We build radial forging lines. Each line needs a chuck-head manipulator on either side of the hammers, to grip a hot round bar, feed it and turn it between blows.

1. Volume: 6 units a year.
2. Bars: 200 to 350 mm diameter, at forging heat. Each unit carries 1,000 kg at its jaws, half of a 2 t bar.
3. Forging axis: 900 mm above the floor, fixed by the forging machine.
4. Travel: 1,500 mm along the bar, with 100 kN either way. Rapid speed is 500 mm/s; forging feed runs up to 100 mm/s.
5. Rotation: endless, both ways, 95 degrees a second, 9.6 kNm continuous and 14 kNm peak.
6. Blows: the hammers hold the bar fast for up to 80 ms. It can then neither turn nor advance, yet the pass goes on at full speed.
7. Grip: at least 340 kN in all on the bar. Opening or closing takes 4.5 s at most.
8. The bar stays gripped if power, oil supply or a hose fails, and after an emergency stop. A stop button stands at the machine.
9. Reach: the bar is held at least 1,000 mm ahead of the front wall. All that turns ahead of that wall passes a 1,100 mm round opening.
10. Space: at most 2.1 m wide and 2.1 m high above the floor, bed included. Mass with bed: at most 15 t.
11. Supplies on site: oil at 160 bar and 400 l/min, 400 V three-phase, 24 V DC. Pump station and control cabinet are ours.
12. Surroundings: falling scale, radiant heat and hammer shock.

The maker is a heavy machine builder. It has welding, turning, boring, gear cutting, grinding, sheet work, plate cutting and painting in house, and regular suppliers of castings, forgings, heat treatment, bearings, hydraulics and drives.

# The design

**What the blow asks for**

1. *Let the bar stop, not the machine.* The carriage weighs about 9.8 t and carries 1 t. Stopping 10.8 t from 100 mm/s in 10 ms takes 108 kN, at every blow. Only the spindle, head and bar need to stop: about 4.3 t, or 43 kN. So the spindle slides 25 mm each way inside the housing. Two double-rod 80/45 cylinders move it: 2 x 3,436 mm² x 16 MPa = 110 kN. The stroke covers the 8 mm that the carriage advances in 80 ms.

2. *Let the worm give way, not the motor.* The motor's rotor (65 kg, 95 mm radius) has about 0.29 kgm², which is 2,500 kgm² at the spindle through a ratio of 93. Stopping that in 10 ms would take over 400 kNm. Instead the worm shifts along its own axis while it turns. Holding a wheel of 325 mm pitch radius still at 1.66 rad/s takes 539 mm/s; the shift cylinder is rated for 560. Its 50 mm stroke lasts 93 ms. Its ring area of 4,180 mm² gives 67 kN at 160 bar, against 14 kNm / 0.325 m = 43 kN at the teeth. A relief valve at 170 bar caps the tooth load.

**Turning the spindle**

3. *Motor, belt and worm.* A 30 kW, 1,470 rpm motor gives 195 Nm. Belt (28 to 80) and worm (2 to 65) make 92.9 to 1, so 95 degrees a second and 18.1 kNm before friction. The 9.6 kNm needs 53 % efficiency. At a lead angle of 7.6 degrees and a friction of 0.05 the worm passes about 71 %, or 12.8 kNm, which leaves 3.2 for belt, bushes and seals. The worm set is bought as a matched pair on 400 mm centres.

4. *The wheel stays while the spindle slides.* The wheel has its own two 440 mm bore ball bearings and drives the spindle through four bronze dogs. At 14 kNm each flank carries about 22 MPa. The inner rings turn under a standing load, so their seats are ground to 440 n6 and the rings are shrunk on; clearance C3 makes up for their growth.

**Holding a hot bar**

5. *One cool cylinder, four levers.* A cylinder for each lever would need about 137 kN at the tail. At 160 bar a 105 mm bore gives that, but it puts four cylinders and their seals in the heat and scale, and nothing makes the four jaws close together. So one ring cylinder surrounds the spindle inside the front bearing. A 470 mm bore around a 350 mm spindle at 60 bar gives 464 kN, rated 444 kN after seal friction. A sleeve carries this forward to four 28 degree wedges, which lift the levers' tails.

6. *Grip at its weakest.* With the jaws open, 111 kN on a wedge at a friction of 0.08 gives 174 kN across the tail. On arms of 284 and 456 mm, with the axial push on its 25 mm arm, each jaw gets about 114 kN: 457 kN in all. The wedges also press the sleeve onto the spindle; at the same friction that brings the grip down to about 406 kN. The pins take another 16: at a friction of 0.1, 274 kN on the main pin's 50 mm radius and 183 kN on the shoe pin's 25 cost each jaw 4 kN. That leaves 390 kN; 50 bar would leave 325, which is 15 short.

7. *The force closes inside the spindle.* Four 40 mm pins hold the head: 464 kN / 5,030 mm² = 92 MPa. Eight 25 mm pins hold the cylinder's rear cap: 118 MPa.

8. *Grip without supply.* A pilot check valve and a 0.2 l accumulator turn with the spindle, on the cylinder side of the rotary seals. A failed hose, seal or supply shuts the valve. The controller shuts it too whenever the spindle turns, by venting the feed ring, whose seals would otherwise brake the spindle. The grip is topped up at standstill.

**Running on a dirty bed**

9. *Bronze on ground strips.* Rollers would put shock on lines of contact. Even if the front pair carries everything, with the carriage 7 % over its estimated mass, a 150 x 560 liner sees 56 kN, or 0.67 MPa. Scrapers with felt wipers run ahead of and behind the liners. Gibs steer on the strips' inner edges and hook beneath them.

10. *A cylinder for the travel.* 100 kN at 500 mm/s is 50 kW, which a rack drive would need as a second large motor; the oil is there already. A 125/80 cylinder gives 116 kN at 160 bar on the rod side, and the same at 95 bar on the other. Its rod floats 4 mm all round in the carriage's lug, between spherical washers, so it carries no carriage weight.

11. *Supply lines.* Three cables and two hoses run in an energy chain beside the bed. Its 250 mm radius suits the hoses, which bend to 240. Half the travel, the bend and two links make 1,717 mm; 19 links give 1,729.

**Keeping oil in and scale out**

12. The spindle runs in two bronze bushes, oiled by a 6 l/min circulating unit. At the front stand a lip seal, a wiper pack and a steel scraper ring in two halves, which comes off with the spindle in place.

**Making six a year**

- Housing: S355 plate, flame- or laser-cut and welded. Bearing seats are bored after welding, on a floor boring mill, so that they line up.
- Large rings and covers: cut from plate and milled from both sides, most of them ground on their fits.
- Spindle and sleeve bushes: spun bronze tube, sawn and ground.
- Spindle, head and levers: 42CrMo4. The head is milled from a forged block.
- Manifolds: C45 billets, cross-drilled and nickel-plated.
- Rails and strips, and spindle and nose plate, are dowelled through holes reamed in both pieces at once.
- Bought: motor, belt drive, worm set, bearings, seals, cylinders, valves, filter, accumulators, oil unit, chain and sensors.

**Order of assembly**

1. Bolt, level, anchor and grout the bed; align and dowel the strips.
2. Set the welded housing on it; fit gibs, scrapers and feed cylinder.
3. Fit the front bush and seals; pass slide cylinders and yoke through the side openings.
4. Bring the 680 mm wheel in through the 690 mm rear bore, and close the rear cover.
5. Feed the spindle, built up with head and clamp cylinder, in from the front; close the yoke.
6. Lower the worm unit through the hood; fit motor, belt and guard.
7. Fit manifolds, chain, tubes and covers, then levers and jaws.

Service reaches the yoke, and the feed ring's arm and hoses, through the side covers, and the worm through the hood lid.

**Check against the brief**

| Need | Verdict |
|---|---|
| 6 a year | met by the processes chosen; not costed |
| Bars 200 to 350 | met: jaws 191 to 368 mm apart |
| 1,000 kg at the jaws | met: with the head about 21 kNm at the front bush, 6 MPa in the spindle, and 8 from the clamp's pull; the clamp's pins press on their holes with about 85, so a hole's edge sees roughly 100, most of it steady, where tempered 42CrMo4 stands over 200 in fatigue; hammer shock to be tested |
| Axis 900 mm | met: 900, with the grout sunk flush with the floor |
| 1,500 mm, 100 kN, 500 mm/s | stroke and speed met: the rapid takes 368 of the 400 l/min; force not shown: the feed cylinder's 116 kN leaves 16 for seals, ways and valve losses, and the spindle slide's 110 only 10 for seals, bushes and dogs. This drag must be worked out. If it is greater, the slide cylinders need a larger bore, but the feed cylinder needs a thinner rod and more than 95 bar on its cap side, as the next bore, 140, would take 462 l/min at rapid speed |
| Forging feed 100 mm/s | met: the slide runs at 150 |
| 95 degrees/s, 9.6 and 14 kNm | speed met; torques to be tested: the feed ring's seals may take up to 4.8 kNm under pressure, more than the 3.2 left over, so the ring is vented while the spindle turns (point 8); and 14 kNm on a 200 mm bar needs a friction of about 0.36 at the jaws |
| 80 ms hold | 93 ms at steady speed, if the worm starts from an end of its stroke; valve lag to be tested, and the losses of 135 l/min in the shift's 10 mm ways to be worked out, which may have to grow like the clamp's |
| Grip 340 kN | met by calculation at 60 bar: 406 less 16 at the pins is 390 kN; to be tested, as is what is left of it at the end of a pass |
| Open or close in 4.5 s | missed on a full opening: 3.8 s at the rated 30 mm/s, but that drives about 140 l/min through 10 mm ways, whose losses may slow it, above all when opening. Of the 60 bar only 27 are left to push the oil out, and at 4.5 s valve and hose take over 30, the valve alone 15 (118 l/min, where 180 take 35 an edge); valves, hoses and ways must all be enlarged, to sizes still to be worked out |
| Grip kept on failure or stop | provided, but the accumulator on the spindle is too small, as shown below; holding time to be tested |
| Stop button | met: on a post behind the travel |
| Reach 1,000 mm | met: 1,097 with the spindle drawn back and the jaws shut |
| 1,100 mm opening | met: 966 over the lugs, about 970 over the grease hoses |
| 2.1 m wide and high | met: 1,835 and 1,872 mm |
| 15 t | met: 12.1 t estimated; it may come out 7 % heavier |
| Scale, heat and shock | to be tested; the front wall has tapped holes for a heat shield, but the shield isn't in the model yet and must be designed first |

**Clamp oil: ways too narrow, accumulator too small**

The model that follows doesn't have the larger valves, hoses and ways yet, and they hold up its release. With the feed ring vented, the holding test must also show that 340 kN are left at the end of a pass. That takes 53 bar, and from 60 down to there the accumulator gives only 0.015 l, or 0.2 mm of the sleeve's stroke. That is about 0.17 mm at each jaw, which a cooling bar can use up, so a larger accumulator on the spindle must be sized before release.

**Trade-offs I accept**

- Rapid travel leaves 32 l/min for everything else, so the other axes wait or draw on the accumulators.
- The jaws are hardened 42CrMo4, which softens at forging heat. They are wearing parts, each on one pin. How long their teeth last is still open: forging trials must show it, and if it is too short, the jaws must be made of hot-work steel.
- The front lip seal and wiper can't pass the head, so changing them means drawing the spindle.

design.py (build123d, millimetres) builds the pieces and their assembly, and ends with product, the parts list, where each made piece names the folder of its shop programs. Its other words: bodies: what moves as one, the first standing still; joins: how the copies of a body hold; joints: a tree, each at 0 in the pose drawn; loops: pins that close a linkage; couples: gears, screws, belts and cables; cables: drawn only; order: each copy with the way it comes from, and how far; show: about six seconds of the product at work; stands: false if it is held, hung or bolted down; mounted: what a wall, door or bench holds; carries: the load of its use; yearly: how many are made in a year; spec: the ratings, loads, sizes and flows of such a product; drives: what moves each axis; tools: tool points with their payload; tolerances: datums, sizes and fits that matter, by piece. Part 1 of 6:

FILE: design.py
"""Chuck-head manipulator of a radial forging machine.

z is up, the spindle points to -y, and the face of the front wall is y = 0.
Four axes: travel along the bed, spindle slide, rotation and grip.
"""

import math

from build123d import *


# ---------------------------------------------------------------- screws and fits
PITCH = {6: 1, 8: 1.25, 10: 1.5, 12: 1.75, 16: 2, 18: 1.5, 20: 2.5, 27: 2, 100: 2}
CLEAR = {6: 6.6, 8: 9, 10: 11, 12: 13.5, 16: 17.5, 20: 22}
HEAD_ROOM = {6: 11, 8: 15, 10: 17, 12: 20, 16: 26}
KEY = {6: 5, 8: 6, 10: 8, 12: 10, 16: 14, 20: 17}
SUNK_HEAD = {8: 17.92, 12: 26.88, 16: 33.6}  # ISO 10642
HEX_HEAD = {10: (16, 6.4), 12: (18, 7.5), 16: (24, 10), 20: (30, 12.5)}  # ISO 4017
PORT, SMALL_PORT = 27, 18  # ISO 9974 ports M27x2 and M18x1.5: the stud's soft seal bears on a spot face
SPOT, SPOT_D = 1, {PORT: 34, SMALL_PORT: 25}
RUN, BIG_RUN, HOT_RUN = 0.08, 0.2, 0.4  # running play, off the shaft: to 200 mm, above, and at the hot front journal
TIGHT, BIG_TIGHT = 0.05, 0.1  # interference of press fits
SNUG, FREE = 0.05, 0.8  # play of a hub that is slid into place and then pinned; of steel in steel where a bronze bush guides
SEAT = 0.02  # oversize or play at a bearing seat
EDGE, LEAD, RAMP, RAMP_ANGLE = 1, 2, 4, 30  # lead-in chamfers, and the ramps that seals are pushed over
BREAK = 0.4  # cut edges that a hand meets are broken by so much
GROUND, HONED = 0.2, 0.1  # what grinding takes off a stock bar, and what honing adds to a tube's bore
GASKET, SQUEEZE = 2, 0.4
SHEAR_PIN, STRONG_PIN, SHIM_T = 25, 40, 3


def circle(radius, count, start=0):
    turns = [math.radians(start + 360 * k / count) for k in range(count)]
    return [(radius * math.cos(a), radius * math.sin(a)) for a in turns]


def grid(xs, ys):
    return [(x, y) for x in xs for y in ys]


def both(*sizes):
    return [side * size for size in sizes for side in (-1, 1)]


# ---------------------------------------------------------------- bed
TRAVEL = 1500
RAIL_W, RAIL_H, RAIL_L, RAIL_X, RAIL_Y = 140, 150 - GROUND, 4530, 470, -260
STRIP_W, STRIP_T = 170, 30 - GROUND
STRIP_X = RAIL_X + RAIL_W / 2 - STRIP_W / 2
STRIP_HOLES, STRIP_DOWELS, STRIP_DOWEL = [165 + 300 * k for k in range(15)], (315, 1515, 3015, 4215), 12
BED_GAP = 2 * RAIL_X - RAIL_W
TIE_W, TIE_T, TIE_Y, TIE_ROWS = 200, 60, (100, 1000, 3300, 4150), both(60)  # in each row, an anchor and a rail's screw at both ends
SOLE_L, SOLE_Y, SOLE_ROWS = 500, 2070, both(210, 110)
ANCHOR_D, ANCHOR_X, EARTH_AT = 26, 320, (-200, 0)  # M24 anchors; the earth screw, from a junction box
LEVEL_HOLES, LEVEL_L = grid(both(360), (0,)), 80  # the bed is levelled on these screws, and grouted under rails and ties
FEED_Z, FEED_Y, FEED_BORE, FEED_ROD, FEED_NOSE = 210, 2120, 125, 80, 150
FEED_FLANGE, FEED_SHANK, FEED_THREAD, FEED_FLOAT = 190, 56, 48, 4
BALL_D, BALL_R, BALL_PAIR, BALL_RIM = 103, 80, 34, 8  # a pair of spherical washers, DIN 6319
SADDLE_W, SADDLE_H, SADDLE_FOOT, SADDLE_HOLES = 130, 120, 30, grid(both(90), (0,))
FEED_HOLES = grid(both(72), both(72))
BRACKET_T, BRACKET_W = 97, 260
POST_W, POST_H, POST_T, POST_Z = 120, 260, 25, 20
POST_HOLES = grid(both(35), (25, 95))
BUFFER_D, BUFFER_L, BUFFER_Z = 80, 70, 205  # pressed 10 at the end of the travel
SWITCH_Y, SWITCH_Z, SWITCH_HOLES = (-100, 4080), 130, grid(both(12), (0,))
STOP_X, STOP_Z, STOP_POST_T = 270, 1100, 20
STOP_HOLES, STOP_POST_HOLES = grid(both(42), (0,)), grid(both(35), (TIE_T / 2,))

# ---------------------------------------------------------------- energy chain of the supply loops
LOOP_X, LOOP_Y, LOOP_H, LOOP_END = RAIL_X + RAIL_W / 2, (3075, 2325), 90, 1030  # brackets of the supply loops: on the bed, on the deck
CHAIN_X, CHAIN_R, CHAIN_PITCH, CHAIN_LINKS = 870, 250, 91, 19  # outside the skid's tabs; the hoses bend to 240 at the least
CHAIN_W, CHAIN_H, CHAIN_ROOM_W, CHAIN_ROOM_H = 284, 84, 250, 56
CHAIN_WINDOW, CHAIN_PIN_D, SEPARATOR_T = 50, 36, 4
CHAIN_END_L, CHAIN_END_GAP, CHAIN_BUSH_L, CHAIN_HOLES = 80, 1, 24, grid(both((CHAIN_W + CHAIN_ROOM_W) / 4), both(25))
LOOP_CABLES, LOOP_HOSES, CABLE_D, SUPPLY_HOSE_D = [CHAIN_X + x for x in (-100, -55, -10)], [CHAIN_X + x for x in (40, 95)], 18, 28
TROUGH_T, TROUGH_L, TROUGH_H, TROUGH_LIP, TROUGH_PLAY, TROUGH_GAP = 3, 1100, 50, 40, 5, 20
TROUGH_HALF = CHAIN_W / 2 + TROUGH_PLAY + TROUGH_T
STAY_L, STAY_HOLE, STAY_BEVEL, STAY_ROWS = CHAIN_X - TROUGH_HALF - LOOP_X, 22, 4, both(350)
TRIM_L, TRIM_W, TRIM_T = 280, 30, 3
LOOP_Z = [TROUGH_T + CHAIN_H / 2 + rise for rise in (0, 2 * CHAIN_R)]
LOOP_POST_W, LOOP_POST_LAND = 90, 10

# ---------------------------------------------------------------- housing
LINER_T = 10 + 2 * GROUND
SKID_Z = RAIL_H + STRIP_T + LINER_T
AXIS_Z = SKID_Z + 710
HALF, LENGTH = 545, 1930
BELOW, ABOVE, HOOD = 570, 520, 680  # floor, roof and hood, from the spindle's axis
WALL, THICK_WALL = 30, 60
INSIDE = HALF - WALL
ROOF_Z = AXIS_Z + ABOVE
BULKHEAD_Y, GEAR_WALL_Y = 325, 1440
GEAR_ROOM_Y, REAR_WALL_Y = GEAR_WALL_Y + THICK_WALL, LENGTH - THICK_WALL
SHIELD_HOLES = [(500 * math.cos(math.radians(a)), 500 * math.sin(math.radians(a))) for a in (0, 25, 50, 75, 105, 130, 155, 180)]
SHIELD_HOLES += grid(both(500), (-360,)) + grid(both(330), (-440,))
BOSS_D, BOSS_T, BOSS_ROUND = 830, 60, 8
BOSS_PLUGS, BOSS_FIXING = (-42, -16, 10, 170, 196, 222), circle(340, 8, 22.5)
BUSH_PIN, BUSH_PIN_L, BUSH_PIN_R, BUSH_PIN_AT = 12, 90, 297, BOSS_PLUGS[2]  # under that plug
CORNER_W, CORNER_H, CORNER_T = 175, 90, 10
SKID_T, SKID_H, SKID_FRONT, SKID_REAR = 100, 210, -140, 2630
SKID_EYE, SKID_EYE_AT, SKID_NOSE, SKID_TOE, SKID_BEVEL = 90, (-35, 100), 70, 20, 6
PAD_W, PAD_L, PAD_T = 172, 600, 77
PAD_X = HALF - PAD_W / 2
LINER_W, LINER_L = 150, 560
LINER_HOLES = grid(both(50), both(240, 80))
LINER_FEED_Y, LINER_GROOVE_W, LINER_GROOVE_H, LINER_CROSS, LINER_CROSS_Y = 240, 6, 2, 55, (-160, 0, 160)  # grease grooves
GIB_L, GIB_T, GIB_LIP, GIB_Y, GIB_RISE = 200, 35, 25, 150, 70
GIB_HOLES, GIB_HOOK = grid((-70, 0, 70), (40,)), -LINER_T - STRIP_T - 0.5
SCRAPER_T, SCRAPER_H, SCRAPER_HUMP, SCRAPER_DROP = 80, 85, 50, 9
SCRAPER_HOLES = grid(both(68), (50,))
FELT_W, FELT_H, FELT_DEEP = 20, 12, 10
DECK_T, DECK_HALF, DECK_REAR = 20, 630, 2615
DECK_Z = SKID_Z + SKID_H + DECK_T
BEAM_W, BEAM_H, BEAM_L, BEAM_WALL, BEAM_Y = 260, 80, 980, 10, 2460
GUSSET_L, GUSSET_H, GUSSET_T = 130, 70, 10
TAB_L, TAB_W, TAB_T, TAB_X, TAB_Y = 130, 90, 20, 570, (680, 1780)
SIDE_TAB_Y, SIDE_TAB_Z = 450, 370
SKID_PLATE_L, SKID_PLATE_H, SKID_PLATE_T, SKID_PLATE_Y = 160, 150, 10, 1490
LUG_Y, LUG_T, LUG_W, LUG_FOOT, RIB_L = 440, 60, 220, 65, 250
DRAIN_AT = (-250, 150)
HOSE_D, GROMMET_WALL, HOSE_WAY, HAND_HOLE = 18, 6, 110, 200
HOSE_HOLE = HOSE_D + 2 * GROMMET_WALL
BULKHEAD_WAY, GEAR_WALL_WAYS = (130, 315), grid((-120, 60), (430,))
LID_T, LID_EYES = 25, grid(both(350), ((LENGTH - GEAR_WALL_Y) / 2,))
LID_HOLES = grid((-450, -225, 0, 225, 450), (THICK_WALL / 2, LENGTH - GEAR_WALL_Y - THICK_WALL / 2))

# ---------------------------------------------------------------- covers
COVER_Y, COVER_L, COVER_H, COVER_T, COVER_CUT, FRAME_T = 925, 790, 880, 20, 55, 25
OPENING_L, OPENING_H, OPENING_R = 650, 740, 40
COVER_HOLES = grid(both(84, 253), both(416)) + grid(both(352), both(102, 227, 352))
EYE_HOLES = grid(both(315), (0,))
WINDOW_L, WINDOW_H, WINDOW_R = 380, 250, 10
SASH_L, SASH_H, SASH_T = 525, 335, 20
PANE_L, PANE_H, PANE_T, PANE_R = 420, 276, 10, 10
SASH_HOLES = grid(both(80, 240), both(154)) + grid(both(240), both(52))
HATCH_Y, HATCH_Z, HATCH_L, HATCH_H, HATCH_T, HATCH_R = 305, 605, 270, 220, 15, 50
HATCH_RIM = 40
HATCH_HOLES = grid(both(65), both(90)) + grid(both(115), both(45))
GAUGE_AT = (-55, 0)

# ---------------------------------------------------------------- spindle bearings
SLIDE = 25
SPINDLE_D, SPINDLE_BORE, SPINDLE_REAR = 350, 220, 2050
DRUM_D, DRUM_BORE = 560, 470
BUSH_D, BUSH_SHOULDER, BUSH_PILOT, BUSH_LIP = 619.5, 606, 20, 10
RING_D, RING_FLANGE, RING_NECK, RING_T = 780, 40, 670, 100
RING_HOLES, SCRAPER_RING_HOLES = circle(370, 20), circle(312, 20, 9)
SCRAPER_RING_T, SCRAPER_RING_SEAM, RING_GAP = 20, 1, 2
LIP_SEAL_W, LIP_SEAL_H, WIPER_H, WIPER_L, WIPER_Z = 20, 20, 10, 12, 45
BEARING_BORE, BEARING_D, BEARING_W, BEARING_SHOULDER = 440, 540, 46, 510  # 61888
BEARING_SEAT = BEARING_D + 2 * SEAT  # H7: the outer rings stand still under their load, between two shoulders
TAIL_T, TAIL_SPIGOT, TAIL_BUSH_D, TAIL_BUSH_L = 150, 690, 379.5, 70
TAIL_HOLES = circle(365, 12, 15)

# ---------------------------------------------------------------- circulating oil
OIL_UNIT_AT, OIL_UNIT_HOLES, SUCTION_AT = (-190, 2185), grid(both(195), both(110)), (-330, -420)
OIL_RAIL_X, OIL_RAIL_Y, OIL_RAIL_T, OIL_RAIL_R = (-200, 245), (-20, 40), 40, 370  # its gallery lies so far above the spindle
OIL_RAIL_HOLES, OIL_INLET_X, OIL_OUTLETS, OIL_JETS = grid((-140, 200), (28,)), -170, (-110, -20, 30), (-60, 60, 222)
OIL_GALLERY, OIL_WAY, JET = 16, 6, 3
BUSH_OIL_R, TAIL_DRAIN_R, DOG_JET_R = 293, 182, 196
OIL_GROOVE_W, OIL_GROOVE_H, WASHER_GROOVE_H = 12, 2, 1

# ---------------------------------------------------------------- head
HEAD_TURN = 61
HEAD_REAR, HEAD_L, HEAD_HALF, HEAD_BEVEL = 545, 285, 210, 20
SLOT_W, LUG_TIP, LUG_L, LUG_BEVEL = 240, 435, 260, 40
PIVOT, PIVOT_D, PIVOT_MOUTH, PIVOT_BORE = (686, 320), 100, 130, 70  # ahead of the wall, radius
MOUTH_DEEP, MOUTH_BEVEL, EDGE_STRIP_T, EDGE_STRIP_R = 8, 3, 20, 212
EDGE_SCREWS, LUG_MIDDLE = (252, 336), SLOT_W / 4 + HEAD_HALF / 2
NOSE_AF, NOSE_AC, NOSE_T, NOSE_R, NOSE_MOUTH, NOSE_PILOT = 380, 444, 60, 25, 240, 6
NOSE_OUTER = circle(192, 4, 35) + circle(192, 4, 55)
NOSE_INNER, NOSE_DOWELS, NOSE_DOWEL = circle(155, 6, 30), circle(155, 4, 15), 12
HEAD_FIXING, FIXING_D, FIXING_DEEP = circle(200, 4, 45), (9, 16.5), (100, 190)  # for the mill's fixture, from the front and the rear
HEAD_PIN_Z, HEAD_PIN_L = 100, 70
KEEPER_W, KEEPER_T, KEEPER_CUT, KEEPER_FRONT, KEEPER_SCREW = 85, 90, 35, 800, (30, 25)
DIVIDER_AT, DIVIDER_HOLES = (329, 205), grid(both(25), (-18,))
SPINDLE_FRONT = HEAD_REAR + HEAD_L + NOSE_PILOT

# ---------------------------------------------------------------- grip
GRIP_OPEN, GRIP_SHUT = 45, 70  # stroke of the sleeve, back and forward: the jaws open to 368 and shut to 191
SLEEVE_D, SLEEVE_BORE, SLEEVE_L, SLEEVE_FLAT = 420, 359.5, 470, 206
SLEEVE_BUSH_L, SLEEVE_BUSH_GAP, SLEEVE_PORT_AT = 200, 20, 40  # the front bush backs the horns; grease enters between the two
WEDGE_AT, WEDGE_SLOPE, WEDGE_L, WEDGE_W, WEDGE_T = (265, 368), 28, 236, 124, 25
WEDGE_HOLES = grid((28, 208), both(27)) + grid((90, 146), both(20))
HORN_T = 80
SHOE_AT, SHOE_L, SHOE_W, SHOE_SOLE, SHOE_PIN, SHOE_LIP, SHOE_NECK = 124, 90, 170, 20, 65, 10, 90
SHOE_PIN_D, SHOE_PIN_L, SHOE_WAYS = 50, 186, both(52)
CLIP_GROOVE_D, CLIP_GROOVE_W, CLIP_T, CLIP_Z = 47, 2.15, 2, SHOE_W / 2 + 1  # circlips DIN 471
FORK_W, LINK_PIN = 148, 40
LEVER_T, LEVER_EYE, LEVER_TAIL, LEVER_TIP = 80, 92, 40, 42  # levers and jaws
LEVER_BOSS_L, LEVER_KNEE, LEVER_NECKS, LEVER_BLEND = 160, 220, (85, 130), 100
HUB_D, HUB_BORE, LEVER_BUSH_L, LEVER_BUSH_FLANGE = 130, 115, 80, 19.5
JAW_PIN, JAW_L, JAW_H, JAW_ROCK, JAW_SPRING = (1136, 228), 160, 80, 8, 4.2  # for bars of 200 to 350
JAW_TEETH = (-60, -40, -20, 0, 20, 40, 60)
FORK_GAP, SHOE_SLOT_W, SHOE_SLOT_H, JAW_FLOOR = LEVER_T + 1, WEDGE_W + 1, WEDGE_T + 0.4, -LEVER_TIP - 0.4
JAW_GROOVE, JAW_TOP = 4, 42
JAW_SHOULDER, JAW_WASHER_T = 50, 6
SLOPE = math.radians(WEDGE_SLOPE)
TAIL_PIN = (WEDGE_AT[0] + SHOE_AT * math.cos(SLOPE) + SHOE_PIN * math.sin(SLOPE),
            WEDGE_AT[1] - SHOE_AT * math.sin(SLOPE) + SHOE_PIN * math.cos(SLOPE))

# ---------------------------------------------------------------- clamp cylinder and oil feed
PISTON_T, PISTON_RECESS, GLAND_FLANGE, GLAND_SPIGOT, CAP_FLANGE, CAP_SPIGOT = 80, 25, 30, 50, 70, 30
DRUM_FRONT = -PISTON_RECESS - GRIP_SHUT - GLAND_SPIGOT  # the wiper stays on the drum through the whole slide
DRUM_REAR = PISTON_T - PISTON_RECESS + GRIP_OPEN + CAP_SPIGOT
CAP_D, CAP_Y = 550, DRUM_REAR + CAP_FLANGE
DRUM_HOLES, PISTON_HOLES = circle(257, 16, 11.25), circle(195, 12, 15)
CAP_PINS, CAP_PIN_L = 8, 130
OIL_D, OIL_CROSS, OIL_OPEN, OIL_SHUT, OIL_IN = 11, 10, 112.5, 123.75, 135  # the oil that shuts comes in through the check plate
OIL_DRUM_R, OIL_FACE_R, OIL_HUB_R, OIL_GLAND_R = 257, 254, 203, 222
O_RING_D, O_RING_CORD, O_RING_DEEP, BONDED_T = 24, 3, 2.3, 1.5  # O-rings 18 x 3; bonded seals M10
CHECK_R, CHECK_HOLES = 207, grid((-17, 7), both(22))
BLOCK_VALVE = (60, 110, 60)  # the body of the check plate, and of the relief block
FEED_HUB_D, FEED_RING_T, FEED_KEEPER_D, FEED_KEEPER_T = 450, 100, 480, 15
FEED_HUB_L = FEED_RING_T + 1
FEED_HUB_HOLES = circle(OIL_HUB_R, 8, 11.25)
FEED_SEALS, FEED_OIL, FEED_OIL_W = (10, 46, 82), (32, 68), 16
ARM_T, ARM_W, ARM_R, ARM_HOLES = 80, 40, (245, 278, 340), grid((258,), both(45))
SEAL_W, SEAL_H = 8, 5  # section of the piston, rod and rotary seals

# ---------------------------------------------------------------- spindle slide
YOKE_Y, YOKE_T, YOKE_D, YOKE_POCKET, YOKE_EAR = 1060, 100, 570, 470, 55
COLLAR_D, COLLAR_T, NECK_D, NECK_L, WASHER_T, THRUST_PLAY = 465, 40, 420, 60, 15, 0.4
YOKE_FLOOR = YOKE_T - COLLAR_T - 2 * WASHER_T - THRUST_PLAY
COLLAR_Y = YOKE_Y - YOKE_FLOOR - WASHER_T - THRUST_PLAY / 2
THRUST_CAP_T, THRUST_HOLES, THRUST_PINS, THRUST_PIN_AT, PIN_L = 25, circle(255, 12, 15), 6, 75, 60
HUB_FIXING = circle(196, 6, 30)
WASHER_DOWEL, WASHER_DOWEL_L, WASHER_DOWEL_AT = 8, 20, circle(223, 1, 45)
RAM_X, RAM_BORE, RAM_ROD, RAM_THREAD, RAM_L = 390, 80, 45, 33, 220
RAM_HOLES = grid(both(41.5), both(74.5))  # ISO 6020-2

# ---------------------------------------------------------------- worm drive
MODULE, TEETH, STARTS, CENTRES = 10, 65, 2, 400
PRESSURE_ANGLE, BACKLASH, WHEEL_FACE, WHEEL_W = 20, 0.6, 100, 70
WHEEL_PITCH_R = MODULE * TEETH / 2
WORM_PITCH_R = CENTRES - WHEEL_PITCH_R
WORM_STEP = math.pi * MODULE
WORM_LEAD = STARTS * WORM_STEP
WORM_Y, WORM_Z, SHIFT = 1670, AXIS_Z + CENTRES, 25
WORM_L, WORM_HUB_D, WORM_HUB_L, WORM_PIN = 240, 120, 50, 20
WHEEL_HUB_BORE, WHEEL_SEAT, CENTRE_D, CENTRE_FLANGE, SPACER_D = 360, 520, 600, 30, 470
SHRINK, SHRINK_BAND = 0.06, 0.04  # 440 n6: the wheel bearings' inner rings turn under their load, and are shrunk on against the spacers
WHEEL_HUB_D, WHEEL_HUB_L = BEARING_BORE + SHRINK, REAR_WALL_Y - GEAR_ROOM_Y + 2 * BEARING_W
SPACER_L = WORM_Y - WHEEL_W / 2 - GEAR_ROOM_Y
RIM_HOLES = circle(282, 12, 15)
DOG_D, DOG_W, DOG_H, DOG_SHANK, DOG_WAY = 70, 50, 22, 40, 202
CODE_RING_W, CODE_RING_Y, READER_HOLES = 20, 1525, grid(both(28), (295,))
SHELF_X, SHELF_W, SHELF_T = 335, 130, 47
BLOCK_X, BLOCK_L, BLOCK_HALF, BLOCK_FOOT, FOOT_HALF = 325, 150, 130, 50, 165
BLOCK_HOLES, BLOCK_DOWELS, BLOCK_DOWEL = grid(both(35), both(148)), grid((0,), both(148)), 16
SHAFT_D, SHAFT_ENDS, SHAFT_KEY, SHAFT_KEY_X = 80, (-412, 445), (22, 14, 160, 9), 358  # two keys: DIN 6885, and their depth
SHIFT_BORE, SHIFT_MOUTH, SHIFT_ROD, SHIFT_L, SHIFT_COLLAR = 185, 200, 170, 260, 40
SHIFT_CAP_D, SHIFT_CAP_T, SHIFT_HOLES, SHIFT_SEAL_H = 256, 25, circle(114, 8), 6
SHIFT_SPIGOT, SPIGOT_RELIEF = (BLOCK_L - SHIFT_COLLAR) / 2 - SHIFT, 0.5  # a cap seats on its flange alone
GUIDE_D, GUIDE_L = 175, 30  # wrapped bush, ISO 3547
PISTON_COVER_T, PISTON_COVER_PORT, PISTON_COVER_HOLES = 20, 45, circle(77.5, 4)
RELIEF_Y, RELIEF_HOLES = 55, grid(both(20), both(22))
TAPER_D, TAPER_SHOULDER, TAPER_T, TAPER_SEATS = 140, 130, 28.25, (-60, 100)  # 30216
SHAFT_WASHER_D, SHAFT_WASHER_T = 100, 15
DRIVE_D, DRIVE_BEARING_D, DRIVE_BEARING_W, DRIVE_SHOULDER = 120, 180, 28, 166  # 6024
DRIVE_COLLAR_D, DRIVE_COLLAR_T, DRIVE_END_T, DRIVE_END_HOLES = 136, 10, 10, circle(20, 4, 45)
STUB_FLANGE, STUB_SPIGOT, STUB_D, STUB_DOWEL, STUB_VENT_R = 20, 8, 70, 8, 44
STUB_HOLES = circle(50, 8, 22.5)
STUB_DOWELS = STUB_HOLES[1::4]
STUB_SCREWS = [at for at in STUB_HOLES if at not in STUB_DOWELS]
STUB_WAY, SEAL_COVER_D, SEAL_COVER_T, SEAL_COVER_HOLES = 150, 220, 15, circle(92, 6)
SHAFT_SEAL_H, SHAFT_SEAL_W = 10, 10  # DIN 3760, 80 x 100 x 10
BELT_PITCH, BELT_W, BELT_T, BELT_X, BELT_CENTRES = 14, 55, 4, 600, 590  # 1960-14M-55
WORM_PULLEY, MOTOR_PULLEY, PULLEY_W, PULLEY_WEB = 80, 28, 70, 25
PULLEY_KEY = (20, 12, 63, 7.5)  # DIN 6885 for a shaft of 70
SENSOR_HOLES = grid((15, 37), (0,))

# ---------------------------------------------------------------- motor, IEC 180L
MOTOR_Y, MOTOR_H, MOTOR_ENDS, MOTOR_SHAFT, MOTOR_SHAFT_L = WORM_Y + BELT_CENTRES, 180, (-490, 530), 48, 110
MOTOR_HOLES, MOTOR_FOOT = grid((130, 409), both(139.5)), 22
SEAT_X, SEAT_RIM, SEAT_W, SEAT_T = (-415, 490), 35, 360, 25
SEAT_HOLES = grid(SEAT_X, both(120))
ARM_PLATE_L, ARM_PLATE_H = 490, 330
GUARD_T, GUARD_L, GUARD_H, GUARD_CUT, GUARD_NOTCH, GUARD_BACK_T, STANDOFF_L = 3, 920, 410, 120, 4, 10, 100
GUARD_WORM_X = (GUARD_H - GUARD_L) / 2
GUARD_HOLES = grid(both(GUARD_L / 2 - 22), both(72))
GUARD_SHAFT_WAY = (100, 60)
GUARD_BACK_HOLES = grid((-60, 170), both(170))  # from the worm

# ---------------------------------------------------------------- hydraulics on the roof
SUPPLY_X, SUPPLY_Y, SUPPLY_H, SUPPLY_STEP = (-555, -335), (880, 1070, 1430), 180, 100
FLASK_X, FLASK_Y, FLASK_D, FLASK_H = -505, (1175, 1360), 145, 272
FILTER_AT, FILTER_D, FILTER_PORT, FILTER_HOLES = (-470, 965), 122, 35, grid(both(54), both(54))
GALLERY_D, GALLERY_Z, SUPPLY_INLET_Y, RETURN_Y = 22, 70, 1392, 1340
SUPPLY_HOLES = grid((-470, -365), (1110, 1270))
PRESSURE_Z, RETURN_Z, VALVE_P_Z = 150, 32, 90
VALVES_X, VALVES_Y, VALVES_H = (-330, -230), (900, 1310), 180
VALVE_X, VALVE_Y, VALVE_H, SANDWICH_H = -307, (1040, 1140, 1240), 80, 50
VALVE_HOLES = grid((0, 54), (0, 46))  # ISO 4401 size 05
VALVE_P, VALVE_A, VALVE_T, VALVE_B = (27, 6.3), (16.7, 21.4), (3.2, 32.5), (37.3, 21.4)
VALVE_A_Z, VALVE_B_Z, DAMPER_Y = 120, 155, 935
VALVES_HOLES = grid((-247,), (985, 1113, 1213))
ROOF_HOSES = [(x, y + VALVE_A[1]) for y in VALVE_Y for x in (-120, -60)]
TUBE_D, TUBE_WALL, TUBE_BEND, TUBE_KNEE_Y = 25, 3, 60, 1090
ELBOW_OUT, ELBOW_ARM, ELBOW_GRIP = 75, 55, 15
BOX_HOLES, BOX_AT = grid(both(135), both(55)), (330, 2110)
REAR_WALL_WAYS = grid((430,), (60, 20, -20, -60))

UP = (Align.CENTER, Align.CENTER, Align.MIN)
DOWN = (Align.CENTER, Align.CENTER, Align.MAX)
FLIP = Rot(180, 0, 0)


# ================================================================ features that many pieces share
def top(z):
    return Plane.XY.offset(z)


def under(z=0):
    """The underside at that height; its y runs the other way."""
    return Plane((0, 0, z), x_dir=(1, 0, 0), z_dir=(0, 0, -1))


def facing(origin, normal, x_dir):
    return Plane(origin, x_dir=x_dir, z_dir=normal)


def radial(angle, radius, z):
    """A tangent plane on a round piece."""
    a = math.radians(angle)
    return facing((radius * math.cos(a), radius * math.sin(a), z), (math.cos(a), math.sin(a), 0), (0, 0, 1))


def spokes(count, radius, z, start=0):
    return [radial(start + 360 * k / count, radius, z) for k in range(count)]


def drilled(planes, points, d, depth):
    """Plain or tapped holes; a thread is drawn at its major diameter."""
    with Locations(*(planes if isinstance(planes, list) else [planes])), Locations(*points):
        Hole(d / 2, depth)


def pointed(planes, points, d, depth):
    """Blind holes that end in the drill's point."""
    drilled(planes, points, d, depth)
    with Locations(*[plane.offset(-depth) for plane in planes]), Locations(*points), Locations(FLIP):
        Cone(d / 2, 0, 0.3 * d, align=UP, mode=Mode.SUBTRACT)


def counterbored(plane, points, m, depth, sink):
    with Locations(plane), Locations(*points):
        CounterBoreHole(CLEAR[m] / 2, HEAD_ROOM[m] / 2, sink, depth)


def countersunk(plane, points, m, depth, sink):
    with Locations(plane), Locations(*points):
        CounterSinkHole(CLEAR[m] / 2, SUNK_HEAD[m] / 2 + sink, depth, 90)


def eased(planes, points, d, depth, edge):
    """Holes with a chamfered mouth."""
    with Locations(*planes), Locations(*points):
        CounterSinkHole(d / 2, d / 2 + edge, depth, 90)


def port(plane, points, depth, d=GALLERY_D, thread=PORT):
    drilled(plane, points, SPOT_D[thread], SPOT)
    drilled(plane, points, thread, 22)
    drilled(plane, points, d, depth)


def section(*corners):
    """Half section of a round piece from (radius, height) corners; a third number chamfers that corner."""
    with BuildSketch(Plane.XZ) as half:
        Polygon(*[corner[:2] for corner in corners], align=None)
        for r, z, size in (corner for corner in corners if len(corner) == 3):
            chamfer(half.vertices().sort_by_distance((r, z, 0))[0], size)
    return half.sketch


def band(bore, d, start, length, edge=0):
    cut = (edge,) if edge else ()
    return section((bore / 2, start, *cut), (d / 2, start, *cut), (d / 2, start + length, *cut), (bore / 2, start + length, *cut))


def groove(d, deeper, start, width=SEAL_W):
    """A groove in the round face of diameter d; deeper is negative on a shaft."""
    revolve(band(*sorted((d, d + 2 * deeper)), start, width), Axis.Z, mode=Mode.SUBTRACT)


def ramp(d, z, deeper, side=1):
    """The lead-in at height z of the round face of diameter d; deeper is negative on a shaft, side where the face lies below."""
    length = abs(deeper) / math.tan(math.radians(RAMP_ANGLE))
    revolve(section((d / 2, z), (d / 2 + deeper, z), (d / 2, z + side * length)), Axis.Z, mode=Mode.SUBTRACT)


def rims(builder, *heights):
    """The outer edges of a plate's faces at those heights."""
    faces = [face for face in builder.faces().filter_by(Plane.XY) if any(abs(face.center().Z - z) < 0.01 for z in heights)]
    return [edge for face in faces for edge in face.outer_wire().edges()]


def make_sleeve_shape(bore, d, length, edge=0):
    with BuildPart() as sleeve:
        revolve(band(bore, d, 0, length, edge), Axis.Z)
    return sleeve.part


def cross_plate(half, low, high):
    """Outline of a plate across the spindle, about its axis."""
    with BuildSketch() as outline:
        with Locations((0, (high - low) / 2)):
            Rectangle(2 * half, low + high)
    return outline.sketch


# ================================================================ bed
RAIL_SCREWS = [y + row for y in TIE_Y for row in TIE_ROWS] + [SOLE_Y + row for row in SOLE_ROWS]


def make_rail():
    with BuildPart() as rail:
        Box(RAIL_W, RAIL_L, RAIL_H, align=(Align.CENTER, Align.MIN, Align.MIN))
        drilled(top(RAIL_H), grid((0,), STRIP_HOLES), 16, 36)
        drilled(top(RAIL_H), grid((0,), STRIP_DOWELS), STRIP_DOWEL, 28)
        drilled(Plane.YZ, [(y - RAIL_Y, TIE_T / 2) for y in RAIL_SCREWS], CLEAR[20], RAIL_W)
        drilled(facing((0, RAIL_L, POST_Z), (0, 1, 0), (-1, 0, 0)), POST_HOLES, 16, 34)
        for y in SWITCH_Y:
            drilled([facing((side * RAIL_W / 2, y - RAIL_Y, SWITCH_Z), (side, 0, 0), (0, 1, 0)) for side in (-1, 1)], SWITCH_HOLES, 6, 16)
    return rail.part


def make_guide_strip():
    with BuildPart() as strip:
        with Locations((GROUND / 2, 0)):
            Box(STRIP_W - GROUND, RAIL_L, STRIP_T, align=UP)
        countersunk(top(STRIP_T), [(RAIL_X - STRIP_X, y - RAIL_L / 2) for y in STRIP_HOLES], 16, STRIP_T, 2)
        drilled(top(STRIP_T), [(RAIL_X - STRIP_X, y - RAIL_L / 2) for y in STRIP_DOWELS], STRIP_DOWEL, STRIP_T)
    return strip.part


def bed_plate(length, rows):
    """Lies between the rails; its milled ends set their gauge."""
    with BuildPart() as plate:
        Box(BED_GAP, length, TIE_T, align=UP)
        drilled(top(TIE_T), grid(both(ANCHOR_X), rows), ANCHOR_D, TIE_T)
        drilled(top(TIE_T), LEVEL_HOLES, 20, TIE_T)
        drilled([Plane.YZ.offset(x) for x in both(BED_GAP / 2)], grid(rows, (TIE_T / 2,)), 20, 48)
    return plate.part


def make_bed_tie():
    """Any of them takes the barrel's saddle, or the junction box and the stop's post."""
    with BuildPart() as tie:
        add(bed_plate(TIE_W, TIE_ROWS))
        drilled(top(TIE_T), [*BOX_HOLES, EARTH_AT], 8, 22)
        drilled(top(TIE_T), SADDLE_HOLES, 12, 26)
        drilled(facing((STOP_X, TIE_W / 2, 0), (0, 1, 0), (-1, 0, 0)), STOP_POST_HOLES, 12, 24)
    return tie.part


def make_cylinder_sole():
    return bed_plate(SOLE_L, SOLE_ROWS)


def make_cylinder_bracket():
    with BuildPart() as bracket:
        with BuildSketch():
            with Locations((0, TIE_T - FEED_Z)):
                Rectangle(BRACKET_W, FEED_Z - TIE_T + FEED_FLANGE / 2 + 10, align=(Align.CENTER, Align.MIN))
            Circle(FEED_NOSE / 2 + 2, mode=Mode.SUBTRACT)
        extrude(amount=BRACKET_T)
        drilled(Plane.XY, FEED_HOLES, 20, 40)
    return bracket.part


def make_barrel_saddle():
    """Carries the far end of the feed cylinder; y is up."""
    with BuildPart() as saddle:
        with BuildSketch():
            Rectangle(SADDLE_W, SADDLE_H, align=(Align.CENTER, Align.MIN))
            Rectangle(2 * SADDLE_HOLES[1][0] + 40, SADDLE_FOOT, align=(Align.CENTER, Align.MIN))
            with Locations((0, FEED_Z - TIE_T)):
                Circle(FEED_NOSE / 2, mode=Mode.SUBTRACT)
        extrude(amount=WALL / 2, both=True)
        drilled(Plane.XZ.offset(-SADDLE_FOOT), SADDLE_HOLES, CLEAR[12], SADDLE_FOOT)
    return saddle.part


def make_stop_post():
    """Holds the emergency stop at hand height, behind the end of the travel."""
    with BuildPart() as post:
        with BuildSketch():
            RectangleRounded(POST_W, STOP_Z + POST_W / 2, 10, align=(Align.CENTER, Align.MIN))
        extrude(amount=STOP_POST_T)
        chamfer(rims(post, 0, STOP_POST_T), BREAK)
        drilled(top(STOP_POST_T), STOP_POST_HOLES, CLEAR[12], STOP_POST_T)
        drilled(Plane((0, STOP_Z, STOP_POST_T)), STOP_HOLES, 6, STOP_POST_T)
    return post.part


def make_buffer_post():
    with BuildPart() as post:
        with BuildSketch():
            RectangleRounded(POST_W, POST_H, 10, align=(Align.CENTER, Align.MIN))
        extrude(amount=POST_T)
        chamfer(rims(post, 0, POST_T), BREAK)
        drilled(top(POST_T), POST_HOLES, CLEAR[16], POST_T)
        drilled(top(POST_T), [(0, BUFFER_Z)], 12, POST_T)
    return post.part


def make_loop_bracket():
    """Carries an end of the energy chain, and holds its lines in grommets."""
    with BuildPart() as bracket:
        with BuildSketch() as outline:
            with Locations((LOOP_X, 0)):
                Rectangle(LOOP_END - LOOP_X, LOOP_H, align=(Align.MIN, Align.CENTER))
            fillet(outline.vertices().group_by(Axis.X)[-1], 20)
        extrude(amount=WALL)
        chamfer(rims(bracket, 0, WALL), BREAK)
        for places, d in ((LOOP_CABLES, CABLE_D), (LOOP_HOSES, SUPPLY_HOSE_D)):
            drilled(top(WALL), grid(places, (0,)), d + 2 * GROMMET_WALL, WALL)
        drilled(Plane((CHAIN_X, 0, WALL)), CHAIN_HOLES, CLEAR[8], WALL)
    return bracket.part


def make_loop_post():
    """Stands on the deck, and holds the moving bracket at the height of the chain's upper run."""
    with BuildPart() as post:
        Box(LOOP_POST_W, LOOP_Z[1] + LOOP_H / 2 - LOOP_POST_LAND - DECK_Z, WALL, align=Align.MIN)
    return post.part


TROUGH_HOLES = grid(both(TROUGH_HALF + STAY_HOLE), STAY_ROWS)


def make_chain_trough():
    """Lies on the bed's grout: ahead of the fixed bracket it carries and guides the chain, behind it the resting lines."""
    t, wall, lip, high = TROUGH_T, TROUGH_HALF, TROUGH_HALF + TROUGH_LIP, TROUGH_H
    with BuildPart() as trough:
        with BuildSketch(Plane.XZ) as hat:
            Polygon((0, 0), (wall, 0), (wall, high), (lip, high), (lip, high + t), (wall - t, high + t), (wall - t, t), (0, t), align=None)
            for corner, radius in (((wall, 0), 2 * t), ((wall - t, t), t), ((wall, high), t), ((wall - t, high + t), 2 * t)):
                fillet(hat.vertices().sort_by_distance(corner)[0], radius)
            mirror(about=Plane.YZ)
        extrude(amount=TROUGH_L / 2, both=True)
        chamfer([edge for edge in trough.edges().filter_by(Axis.Y) if abs(edge.center().X) > lip - t], BREAK)
        drilled(top(high + t), TROUGH_HOLES, CLEAR[8], t)
    return trough.part


def make_trough_stay():
    """Its end at x = 0 lines the trough up with the rail; the trough's lip is screwed to its top."""
    with BuildPart() as stay:
        Box(STAY_L, WALL, TROUGH_H, align=(Align.MAX, Align.CENTER, Align.MIN))
        chamfer(stay.edges().sort_by_distance((0, 0, TROUGH_H))[0], STAY_BEVEL)  # clears the lip's bend
        drilled(top(TROUGH_H), [(-STAY_HOLE, 0)], 8, 22)
    return stay.part


# ================================================================ housing weldment
def make_front_wall():
    with BuildPart() as wall:
        extrude(cross_plate(HALF, BELOW, ABOVE), THICK_WALL)
        chamfer(rims(wall, THICK_WALL), BREAK)
        revolve(section((0, 0), (BUSH_SHOULDER / 2, 0), (BUSH_SHOULDER / 2, BUSH_LIP), (BUSH_D / 2, BUSH_LIP), (BUSH_D / 2, THICK_WALL), (0, THICK_WALL)),
                Axis.Z, mode=Mode.SUBTRACT)
        drilled(top(THICK_WALL), SHIELD_HOLES, 16, THICK_WALL)  # for a heat shield; plugged at their inner ends
    return wall.part


def make_front_boss():
    with BuildPart() as boss:
        revolve(section((BUSH_D / 2, 0), (BOSS_D / 2, 0), (BOSS_D / 2, BOSS_T), (BUSH_D / 2, BOSS_T, EDGE)), Axis.Z)
        fillet(boss.edges().filter_by(GeomType.CIRCLE).group_by(Axis.Z)[-1].sort_by(SortBy.RADIUS)[-1], BOSS_ROUND)
        drilled(top(BOSS_T), RING_HOLES, 12, 28)
        drilled(top(BOSS_T), BOSS_FIXING, 9, BOSS_T)  # for the mill's fixture
        drilled([radial(a, BOSS_D / 2, BOSS_T / 2) for a in BOSS_PLUGS], [(0, 0)], 16, 28)
        drilled(radial(BUSH_PIN_AT, BOSS_D / 2, BOSS_T / 2), [(0, 0)], BUSH_PIN, (BOSS_D - BUSH_D) / 2 + 2)
    return boss.part


def make_side_wall(outer_face, hatch=False):
    """x is the machine's y, y its height above the spindle."""
    with BuildPart() as wall:
        with BuildSketch():
            Polygon((THICK_WALL, -BELOW), (REAR_WALL_Y, -BELOW), (REAR_WALL_Y, HOOD), (GEAR_WALL_Y, HOOD), (GEAR_WALL_Y, ABOVE), (THICK_WALL, ABOVE), align=None)
            with Locations((COVER_Y, 0)):
                RectangleRounded(OPENING_L, OPENING_H, OPENING_R, mode=Mode.SUBTRACT)
            if hatch:
                with Locations((HATCH_Y, HATCH_Z - AXIS_Z)):
                    RectangleRounded(HATCH_L - 2 * HATCH_RIM, HATCH_H - 2 * HATCH_RIM, 30, mode=Mode.SUBTRACT)
        extrude(amount=WALL)
        chamfer(rims(wall, outer_face), BREAK)
        if hatch:
            drilled(Plane((HATCH_Y, HATCH_Z - AXIS_Z, WALL)), HATCH_HOLES, 10, WALL)
    return wall.part


def make_left_wall():
    return make_side_wall(0, hatch=True)


def make_right_wall():
    """The worm's drive enters here, through a seal"""
    worm = Plane((WORM_Y, CENTRES, WALL))
    with BuildPart() as wall:
        add(make_side_wall(WALL))
        drilled(worm, [(0, 0)], STUB_WAY, WALL)
        drilled(worm, SEAL_COVER_HOLES + GUARD_BACK_HOLES, 8, 20)
    return wall.part


def make_floor():
    with BuildPart() as floor:
        Box(2 * INSIDE, REAR_WALL_Y - THICK_WALL, WALL, align=(Align.CENTER, Align.MIN, Align.MIN))
        drilled(top(WALL), [DRAIN_AT], PORT, WALL)
    return floor.part


def make_roof():
    with BuildPart() as roof:
        with Locations((0, THICK_WALL)):
            Box(2 * INSIDE, GEAR_WALL_Y - THICK_WALL, WALL, align=(Align.CENTER, Align.MIN, Align.MIN))
        drilled(top(WALL), SUPPLY_HOLES + VALVES_HOLES, 12, WALL)
        drilled(top(WALL), ROOF_HOSES, HOSE_HOLE, WALL)
    return roof.part


def make_bulkhead():
    """Stiffens the front, and takes the feed ring's torque arm in a slot"""
    with BuildPart() as wall:
        with BuildSketch():
            add(cross_plate(INSIDE, BELOW - WALL, ABOVE - WALL))
            Circle(DRUM_D / 2 + 20, mode=Mode.SUBTRACT)
            Rectangle(ARM_R[2] + 10, ARM_W + 1, align=(Align.MIN, Align.CENTER), mode=Mode.SUBTRACT)
            with Locations(BULKHEAD_WAY, (0, WALL - BELOW), (-INSIDE, HATCH_Z - AXIS_Z)):
                Circle(HAND_HOLE / 2, mode=Mode.SUBTRACT)
        extrude(amount=WALL)
    return wall.part


def make_gear_wall():
    """Carries the wheel's front bearing and the slide cylinders"""
    with BuildPart() as wall:
        with BuildSketch():
            add(cross_plate(INSIDE, BELOW - WALL, HOOD))
            with Locations(*GEAR_WALL_WAYS):
                Circle(HOSE_WAY / 2, mode=Mode.SUBTRACT)
            with Locations((0, WALL - BELOW)):
                Circle(HAND_HOLE / 2, mode=Mode.SUBTRACT)
            with Locations(*grid(both(RAM_X), (0,))):
                Circle(RAM_ROD / 2 + 15, mode=Mode.SUBTRACT)
        extrude(amount=THICK_WALL)
        revolve(section((0, 0), (BEARING_SEAT / 2 + EDGE, 0), (BEARING_SEAT / 2, EDGE), (BEARING_SEAT / 2, BEARING_W), (BEARING_SHOULDER / 2, BEARING_W),
                        (BEARING_SHOULDER / 2, THICK_WALL), (0, THICK_WALL)), Axis.Z, mode=Mode.SUBTRACT)
        drilled([Plane((x, 0, THICK_WALL)) for x in both(RAM_X)], RAM_HOLES, 16, THICK_WALL)
        drilled(Plane.XY, READER_HOLES, 6, 18)
        drilled(facing((0, HOOD, THICK_WALL / 2), (0, 1, 0), (1, 0, 0)), [(x, 0) for x, y in LID_HOLES[::2]], 12, 28)
    return wall.part


def make_rear_wall():
    with BuildPart() as wall:
        extrude(cross_plate(HALF, BELOW, HOOD), THICK_WALL)
        chamfer(rims(wall, 0), BREAK)
        revolve(section((0, 0), (TAIL_SPIGOT / 2 + EDGE, 0), (TAIL_SPIGOT / 2, EDGE), (TAIL_SPIGOT / 2, THICK_WALL), (0, THICK_WALL)), Axis.Z, mode=Mode.SUBTRACT)
        drilled(Plane.XY, TAIL_HOLES, 16, THICK_WALL)
        drilled(Plane.XY, [*REAR_WALL_WAYS, (OIL_INLET_X, OIL_RAIL_R)], SMALL_PORT, THICK_WALL)
        drilled(Plane.XY, [SUCTION_AT], PORT, THICK_WALL)
        drilled(Plane.XY, [(0, OIL_RAIL_R)], OIL_WAY, THICK_WALL)  # from the oil rail to the rear cover
        drilled(Plane((0, OIL_RAIL_R, THICK_WALL)), OIL_RAIL_HOLES, 8, 26)
        drilled(facing((0, HOOD, THICK_WALL / 2), (0, 1, 0), (1, 0, 0)), [(x, 0) for x, y in LID_HOLES[::2]], 12, 28)
    return wall.part


def make_shelf():
    """Seat of a worm block"""
    with BuildPart() as shelf:
        with Locations((0, GEAR_ROOM_Y - WORM_Y)):
            Box(SHELF_W, REAR_WALL_Y - GEAR_ROOM_Y, SHELF_T, align=(Align.CENTER, Align.MIN, Align.MIN))
        drilled(top(SHELF_T), BLOCK_HOLES, 20, SHELF_T)
        drilled(top(SHELF_T), BLOCK_DOWELS, BLOCK_DOWEL, SHELF_T)
    return shelf.part


def make_block_shim():
    """Ground to measure, it sets the worm's backlash"""
    with BuildPart() as shim:
        Box(SHELF_W, 2 * FOOT_HALF + 10, SHIM_T, align=UP)
        drilled(top(SHIM_T), BLOCK_HOLES, CLEAR[20], SHIM_T)
        drilled(top(SHIM_T), BLOCK_DOWELS, CLEAR[BLOCK_DOWEL], SHIM_T)
    return shim.part


def cover_outline():
    with BuildSketch() as outline:
        Rectangle(COVER_L, COVER_H)
        chamfer(outline.vertices(), COVER_CUT)
    return outline.sketch

def make_cover_frame(thickness=FRAME_T, hole=12):
    with BuildPart() as frame:
        with BuildSketch():
            add(cover_outline())
            RectangleRounded(OPENING_L, OPENING_H, OPENING_R, mode=Mode.SUBTRACT)
        extrude(amount=thickness)
        drilled(top(thickness), COVER_HOLES, hole, thickness)
    return frame.part


def make_corner_plate():
    with BuildPart() as plate:
        Box(CORNER_W, CORNER_H, CORNER_T, align=UP)
    return plate.part


def make_skid():
    with BuildPart() as skid:
        with BuildSketch() as outline:
            with Locations((SKID_FRONT, 0)):
                Rectangle(SKID_REAR - SKID_FRONT, SKID_H, align=(Align.MIN, Align.MIN))
            fillet(outline.vertices().sort_by_distance((SKID_FRONT, SKID_H))[0], SKID_NOSE)
            fillet(outline.vertices().sort_by_distance((SKID_FRONT, 0))[0], SKID_TOE)
        extrude(amount=SKID_T)
        chamfer([edge for edge in skid.edges().filter_by(Plane.XY) if edge.center().X < SKID_REAR - 1], SKID_BEVEL)
        drilled(top(SKID_T), [SKID_EYE_AT], SKID_EYE, SKID_T)
    return skid.part


def make_guide_pad():
    """The scraper sits on its -y end; a gib can sit on either side."""
    with BuildPart() as pad:
        Box(PAD_W, PAD_L, PAD_T, align=UP)
        drilled(Plane.XY, LINER_HOLES, 8, 22)
        drilled(top(PAD_T), [(0, -LINER_FEED_Y)], 8, 16)
        drilled(top(PAD_T), [(0, -LINER_FEED_Y)], OIL_WAY, PAD_T)
        drilled(facing((0, -PAD_L / 2, -SCRAPER_DROP), (0, -1, 0), (1, 0, 0)), SCRAPER_HOLES, 12, 28)
        drilled([facing((side * PAD_W / 2, GIB_Y, 0), (side, 0, 0), (0, side, 0)) for side in (-1, 1)], GIB_HOLES, 16, 34)
    return pad.part


def make_deck():
    with BuildPart() as deck:
        with Locations((0, LENGTH)):
            Box(2 * DECK_HALF, DECK_REAR - LENGTH, DECK_T, align=(Align.CENTER, Align.MIN, Align.MIN))
        chamfer(rims(deck, 0, DECK_T), BREAK)
        drilled(Plane((*BOX_AT, DECK_T)), [*BOX_HOLES, EARTH_AT], 8, DECK_T)
        drilled(Plane((*OIL_UNIT_AT, DECK_T)), OIL_UNIT_HOLES, 8, DECK_T)
    return deck.part


def make_deck_beam():
    with BuildPart() as beam:
        with BuildSketch():
            Rectangle(BEAM_W, BEAM_H)
            Rectangle(BEAM_W - 2 * BEAM_WALL, BEAM_H - 2 * BEAM_WALL, mode=Mode.SUBTRACT)
        extrude(amount=BEAM_L / 2, both=True)
        chamfer(beam.edges().filter_by(Plane.XY), BREAK)
    return beam.part


def make_web(length, height, thickness, land):
    """A triangular stiffener with blunt ends."""
    with BuildPart() as web:
        with BuildSketch():
            Polygon((0, 0), (length, 0), (length, land), (land, height), (0, height), align=None)
        extrude(amount=thickness)
    return web.part


def make_gusset():
    return make_web(GUSSET_L, GUSSET_H, GUSSET_T, 10)


def make_feed_rib():
    return make_web(RIB_L, AXIS_Z - BELOW - FEED_Z + 40, WALL, 20)


def make_feed_lug():
    with BuildPart() as lug:
        with BuildSketch() as outline:
            with Locations((0, -LUG_FOOT)):
                Rectangle(LUG_W, AXIS_Z - BELOW - FEED_Z + LUG_FOOT, align=(Align.CENTER, Align.MIN))
            chamfer(outline.vertices().group_by(Axis.Y)[0], 20)
            Circle(FEED_SHANK / 2 + FEED_FLOAT, mode=Mode.SUBTRACT)
        extrude(amount=LUG_T)
    return lug.part


def make_skid_tab():
    with BuildPart() as tab:
        with BuildSketch() as outline:
            Rectangle(TAB_L, TAB_W, align=(Align.MIN, Align.CENTER))
            fillet(outline.vertices().group_by(Axis.X)[-1], 20)
            with Locations((TAB_L - 32, 0)):
                Circle(11, mode=Mode.SUBTRACT)
        extrude(amount=TAB_T)
    return tab.part


def make_skid_plate():
    with BuildPart() as plate:
        Box(SKID_PLATE_L, SKID_PLATE_H, SKID_PLATE_T, align=UP)
        drilled(top(SKID_PLATE_T), grid(both(55), (50,)), 12, SKID_PLATE_T)
    return plate.part


def make_motor_bracket():
    """x runs rearward from the wall, y downward"""
    with BuildPart() as bracket:
        with BuildSketch():
            Polygon((0, 0), (ARM_PLATE_L, 0), (ARM_PLATE_L, 60), (40, ARM_PLATE_H), (0, ARM_PLATE_H), align=None)
        extrude(amount=WALL)
        chamfer(rims(bracket, 0, WALL), BREAK)
        drilled(facing((MOTOR_Y - LENGTH, 0, WALL / 2), (0, -1, 0), (1, 0, 0)), [(y, 0) for x, y in SEAT_HOLES[:2]], 16, 34)
    return bracket.part


# ================================================================ guides and covers
def make_liner():
    """Grease comes through the pad, spreads in the grooves, and goes on to the gib."""
    with BuildPart() as liner:
        Box(LINER_W, LINER_L, LINER_T, align=UP)
        with BuildSketch(top(LINER_T)):
            SlotCenterToCenter(2 * LINER_FEED_Y, LINER_GROOVE_W, rotation=90)
            with Locations(*grid((0,), LINER_CROSS_Y)):
                SlotCenterToCenter(2 * LINER_CROSS, LINER_GROOVE_W)
        extrude(amount=-LINER_GROOVE_H, mode=Mode.SUBTRACT)
        drilled(top(LINER_T), grid((0,), both(LINER_FEED_Y)), 5, LINER_T)
        countersunk(top(LINER_T), LINER_HOLES, 8, LINER_T, 2)
    return liner.part


def make_gib():
    """Lies on a shim on the pad's inner side at z = 0, and hooks under the guide strip."""
    hook = GIB_HOOK
    with BuildPart() as gib:
        with BuildSketch(Plane.YZ):
            Polygon((GIB_RISE, 0), (GIB_RISE, GIB_T), (hook - GIB_LIP, GIB_T), (hook - GIB_LIP, -GIB_LIP), (hook, -GIB_LIP), (hook, 0), align=None)
        extrude(amount=GIB_L / 2, both=True)
        drilled(top(GIB_T), GIB_HOLES, CLEAR[16], GIB_T)
    return gib.part


def make_gib_shim():
    """Ground to measure, it sets the carriage's side play"""
    with BuildPart() as shim:
        Box(GIB_L, GIB_RISE, SHIM_T, align=(Align.CENTER, Align.MIN, Align.MIN))
        drilled(top(SHIM_T), GIB_HOLES, CLEAR[16], SHIM_T)
    return shim.part


def make_scraper_block():
    with BuildPart() as block:
        with BuildSketch() as outline:
            Rectangle(PAD_W, SCRAPER_H, align=(Align.CENTER, Align.MIN))
            with Locations((0, SCRAPER_H - SCRAPER_HUMP / 2)):
                Circle(SCRAPER_HUMP)
            fillet([v for v in outline.vertices() if abs(v.Y - SCRAPER_H) < 0.01 and abs(v.X) < SCRAPER_HUMP], 25)
        extrude(amount=SCRAPER_T)
        with Locations((0, 0, SCRAPER_T / 2)):
            Box(PAD_W, 2 * FELT_DEEP, FELT_W, mode=Mode.SUBTRACT)
        counterbored(top(SCRAPER_T), SCRAPER_HOLES, 12, SCRAPER_T, 20)
    return block.part


def make_side_cover():
    with BuildPart() as cover:
        with BuildSketch():
            add(cover_outline())
            RectangleRounded(WINDOW_L, WINDOW_H, WINDOW_R, mode=Mode.SUBTRACT)
        extrude(amount=COVER_T)
        chamfer(rims(cover, COVER_T), BREAK)
        drilled(top(COVER_T), COVER_HOLES, CLEAR[12], COVER_T)
        drilled(top(COVER_T), SASH_HOLES, 8, COVER_T)
        drilled(top(COVER_T), EYE_HOLES, 12, COVER_T)
    return cover.part


def make_cover_gasket():
    return make_cover_frame(GASKET, CLEAR[12])
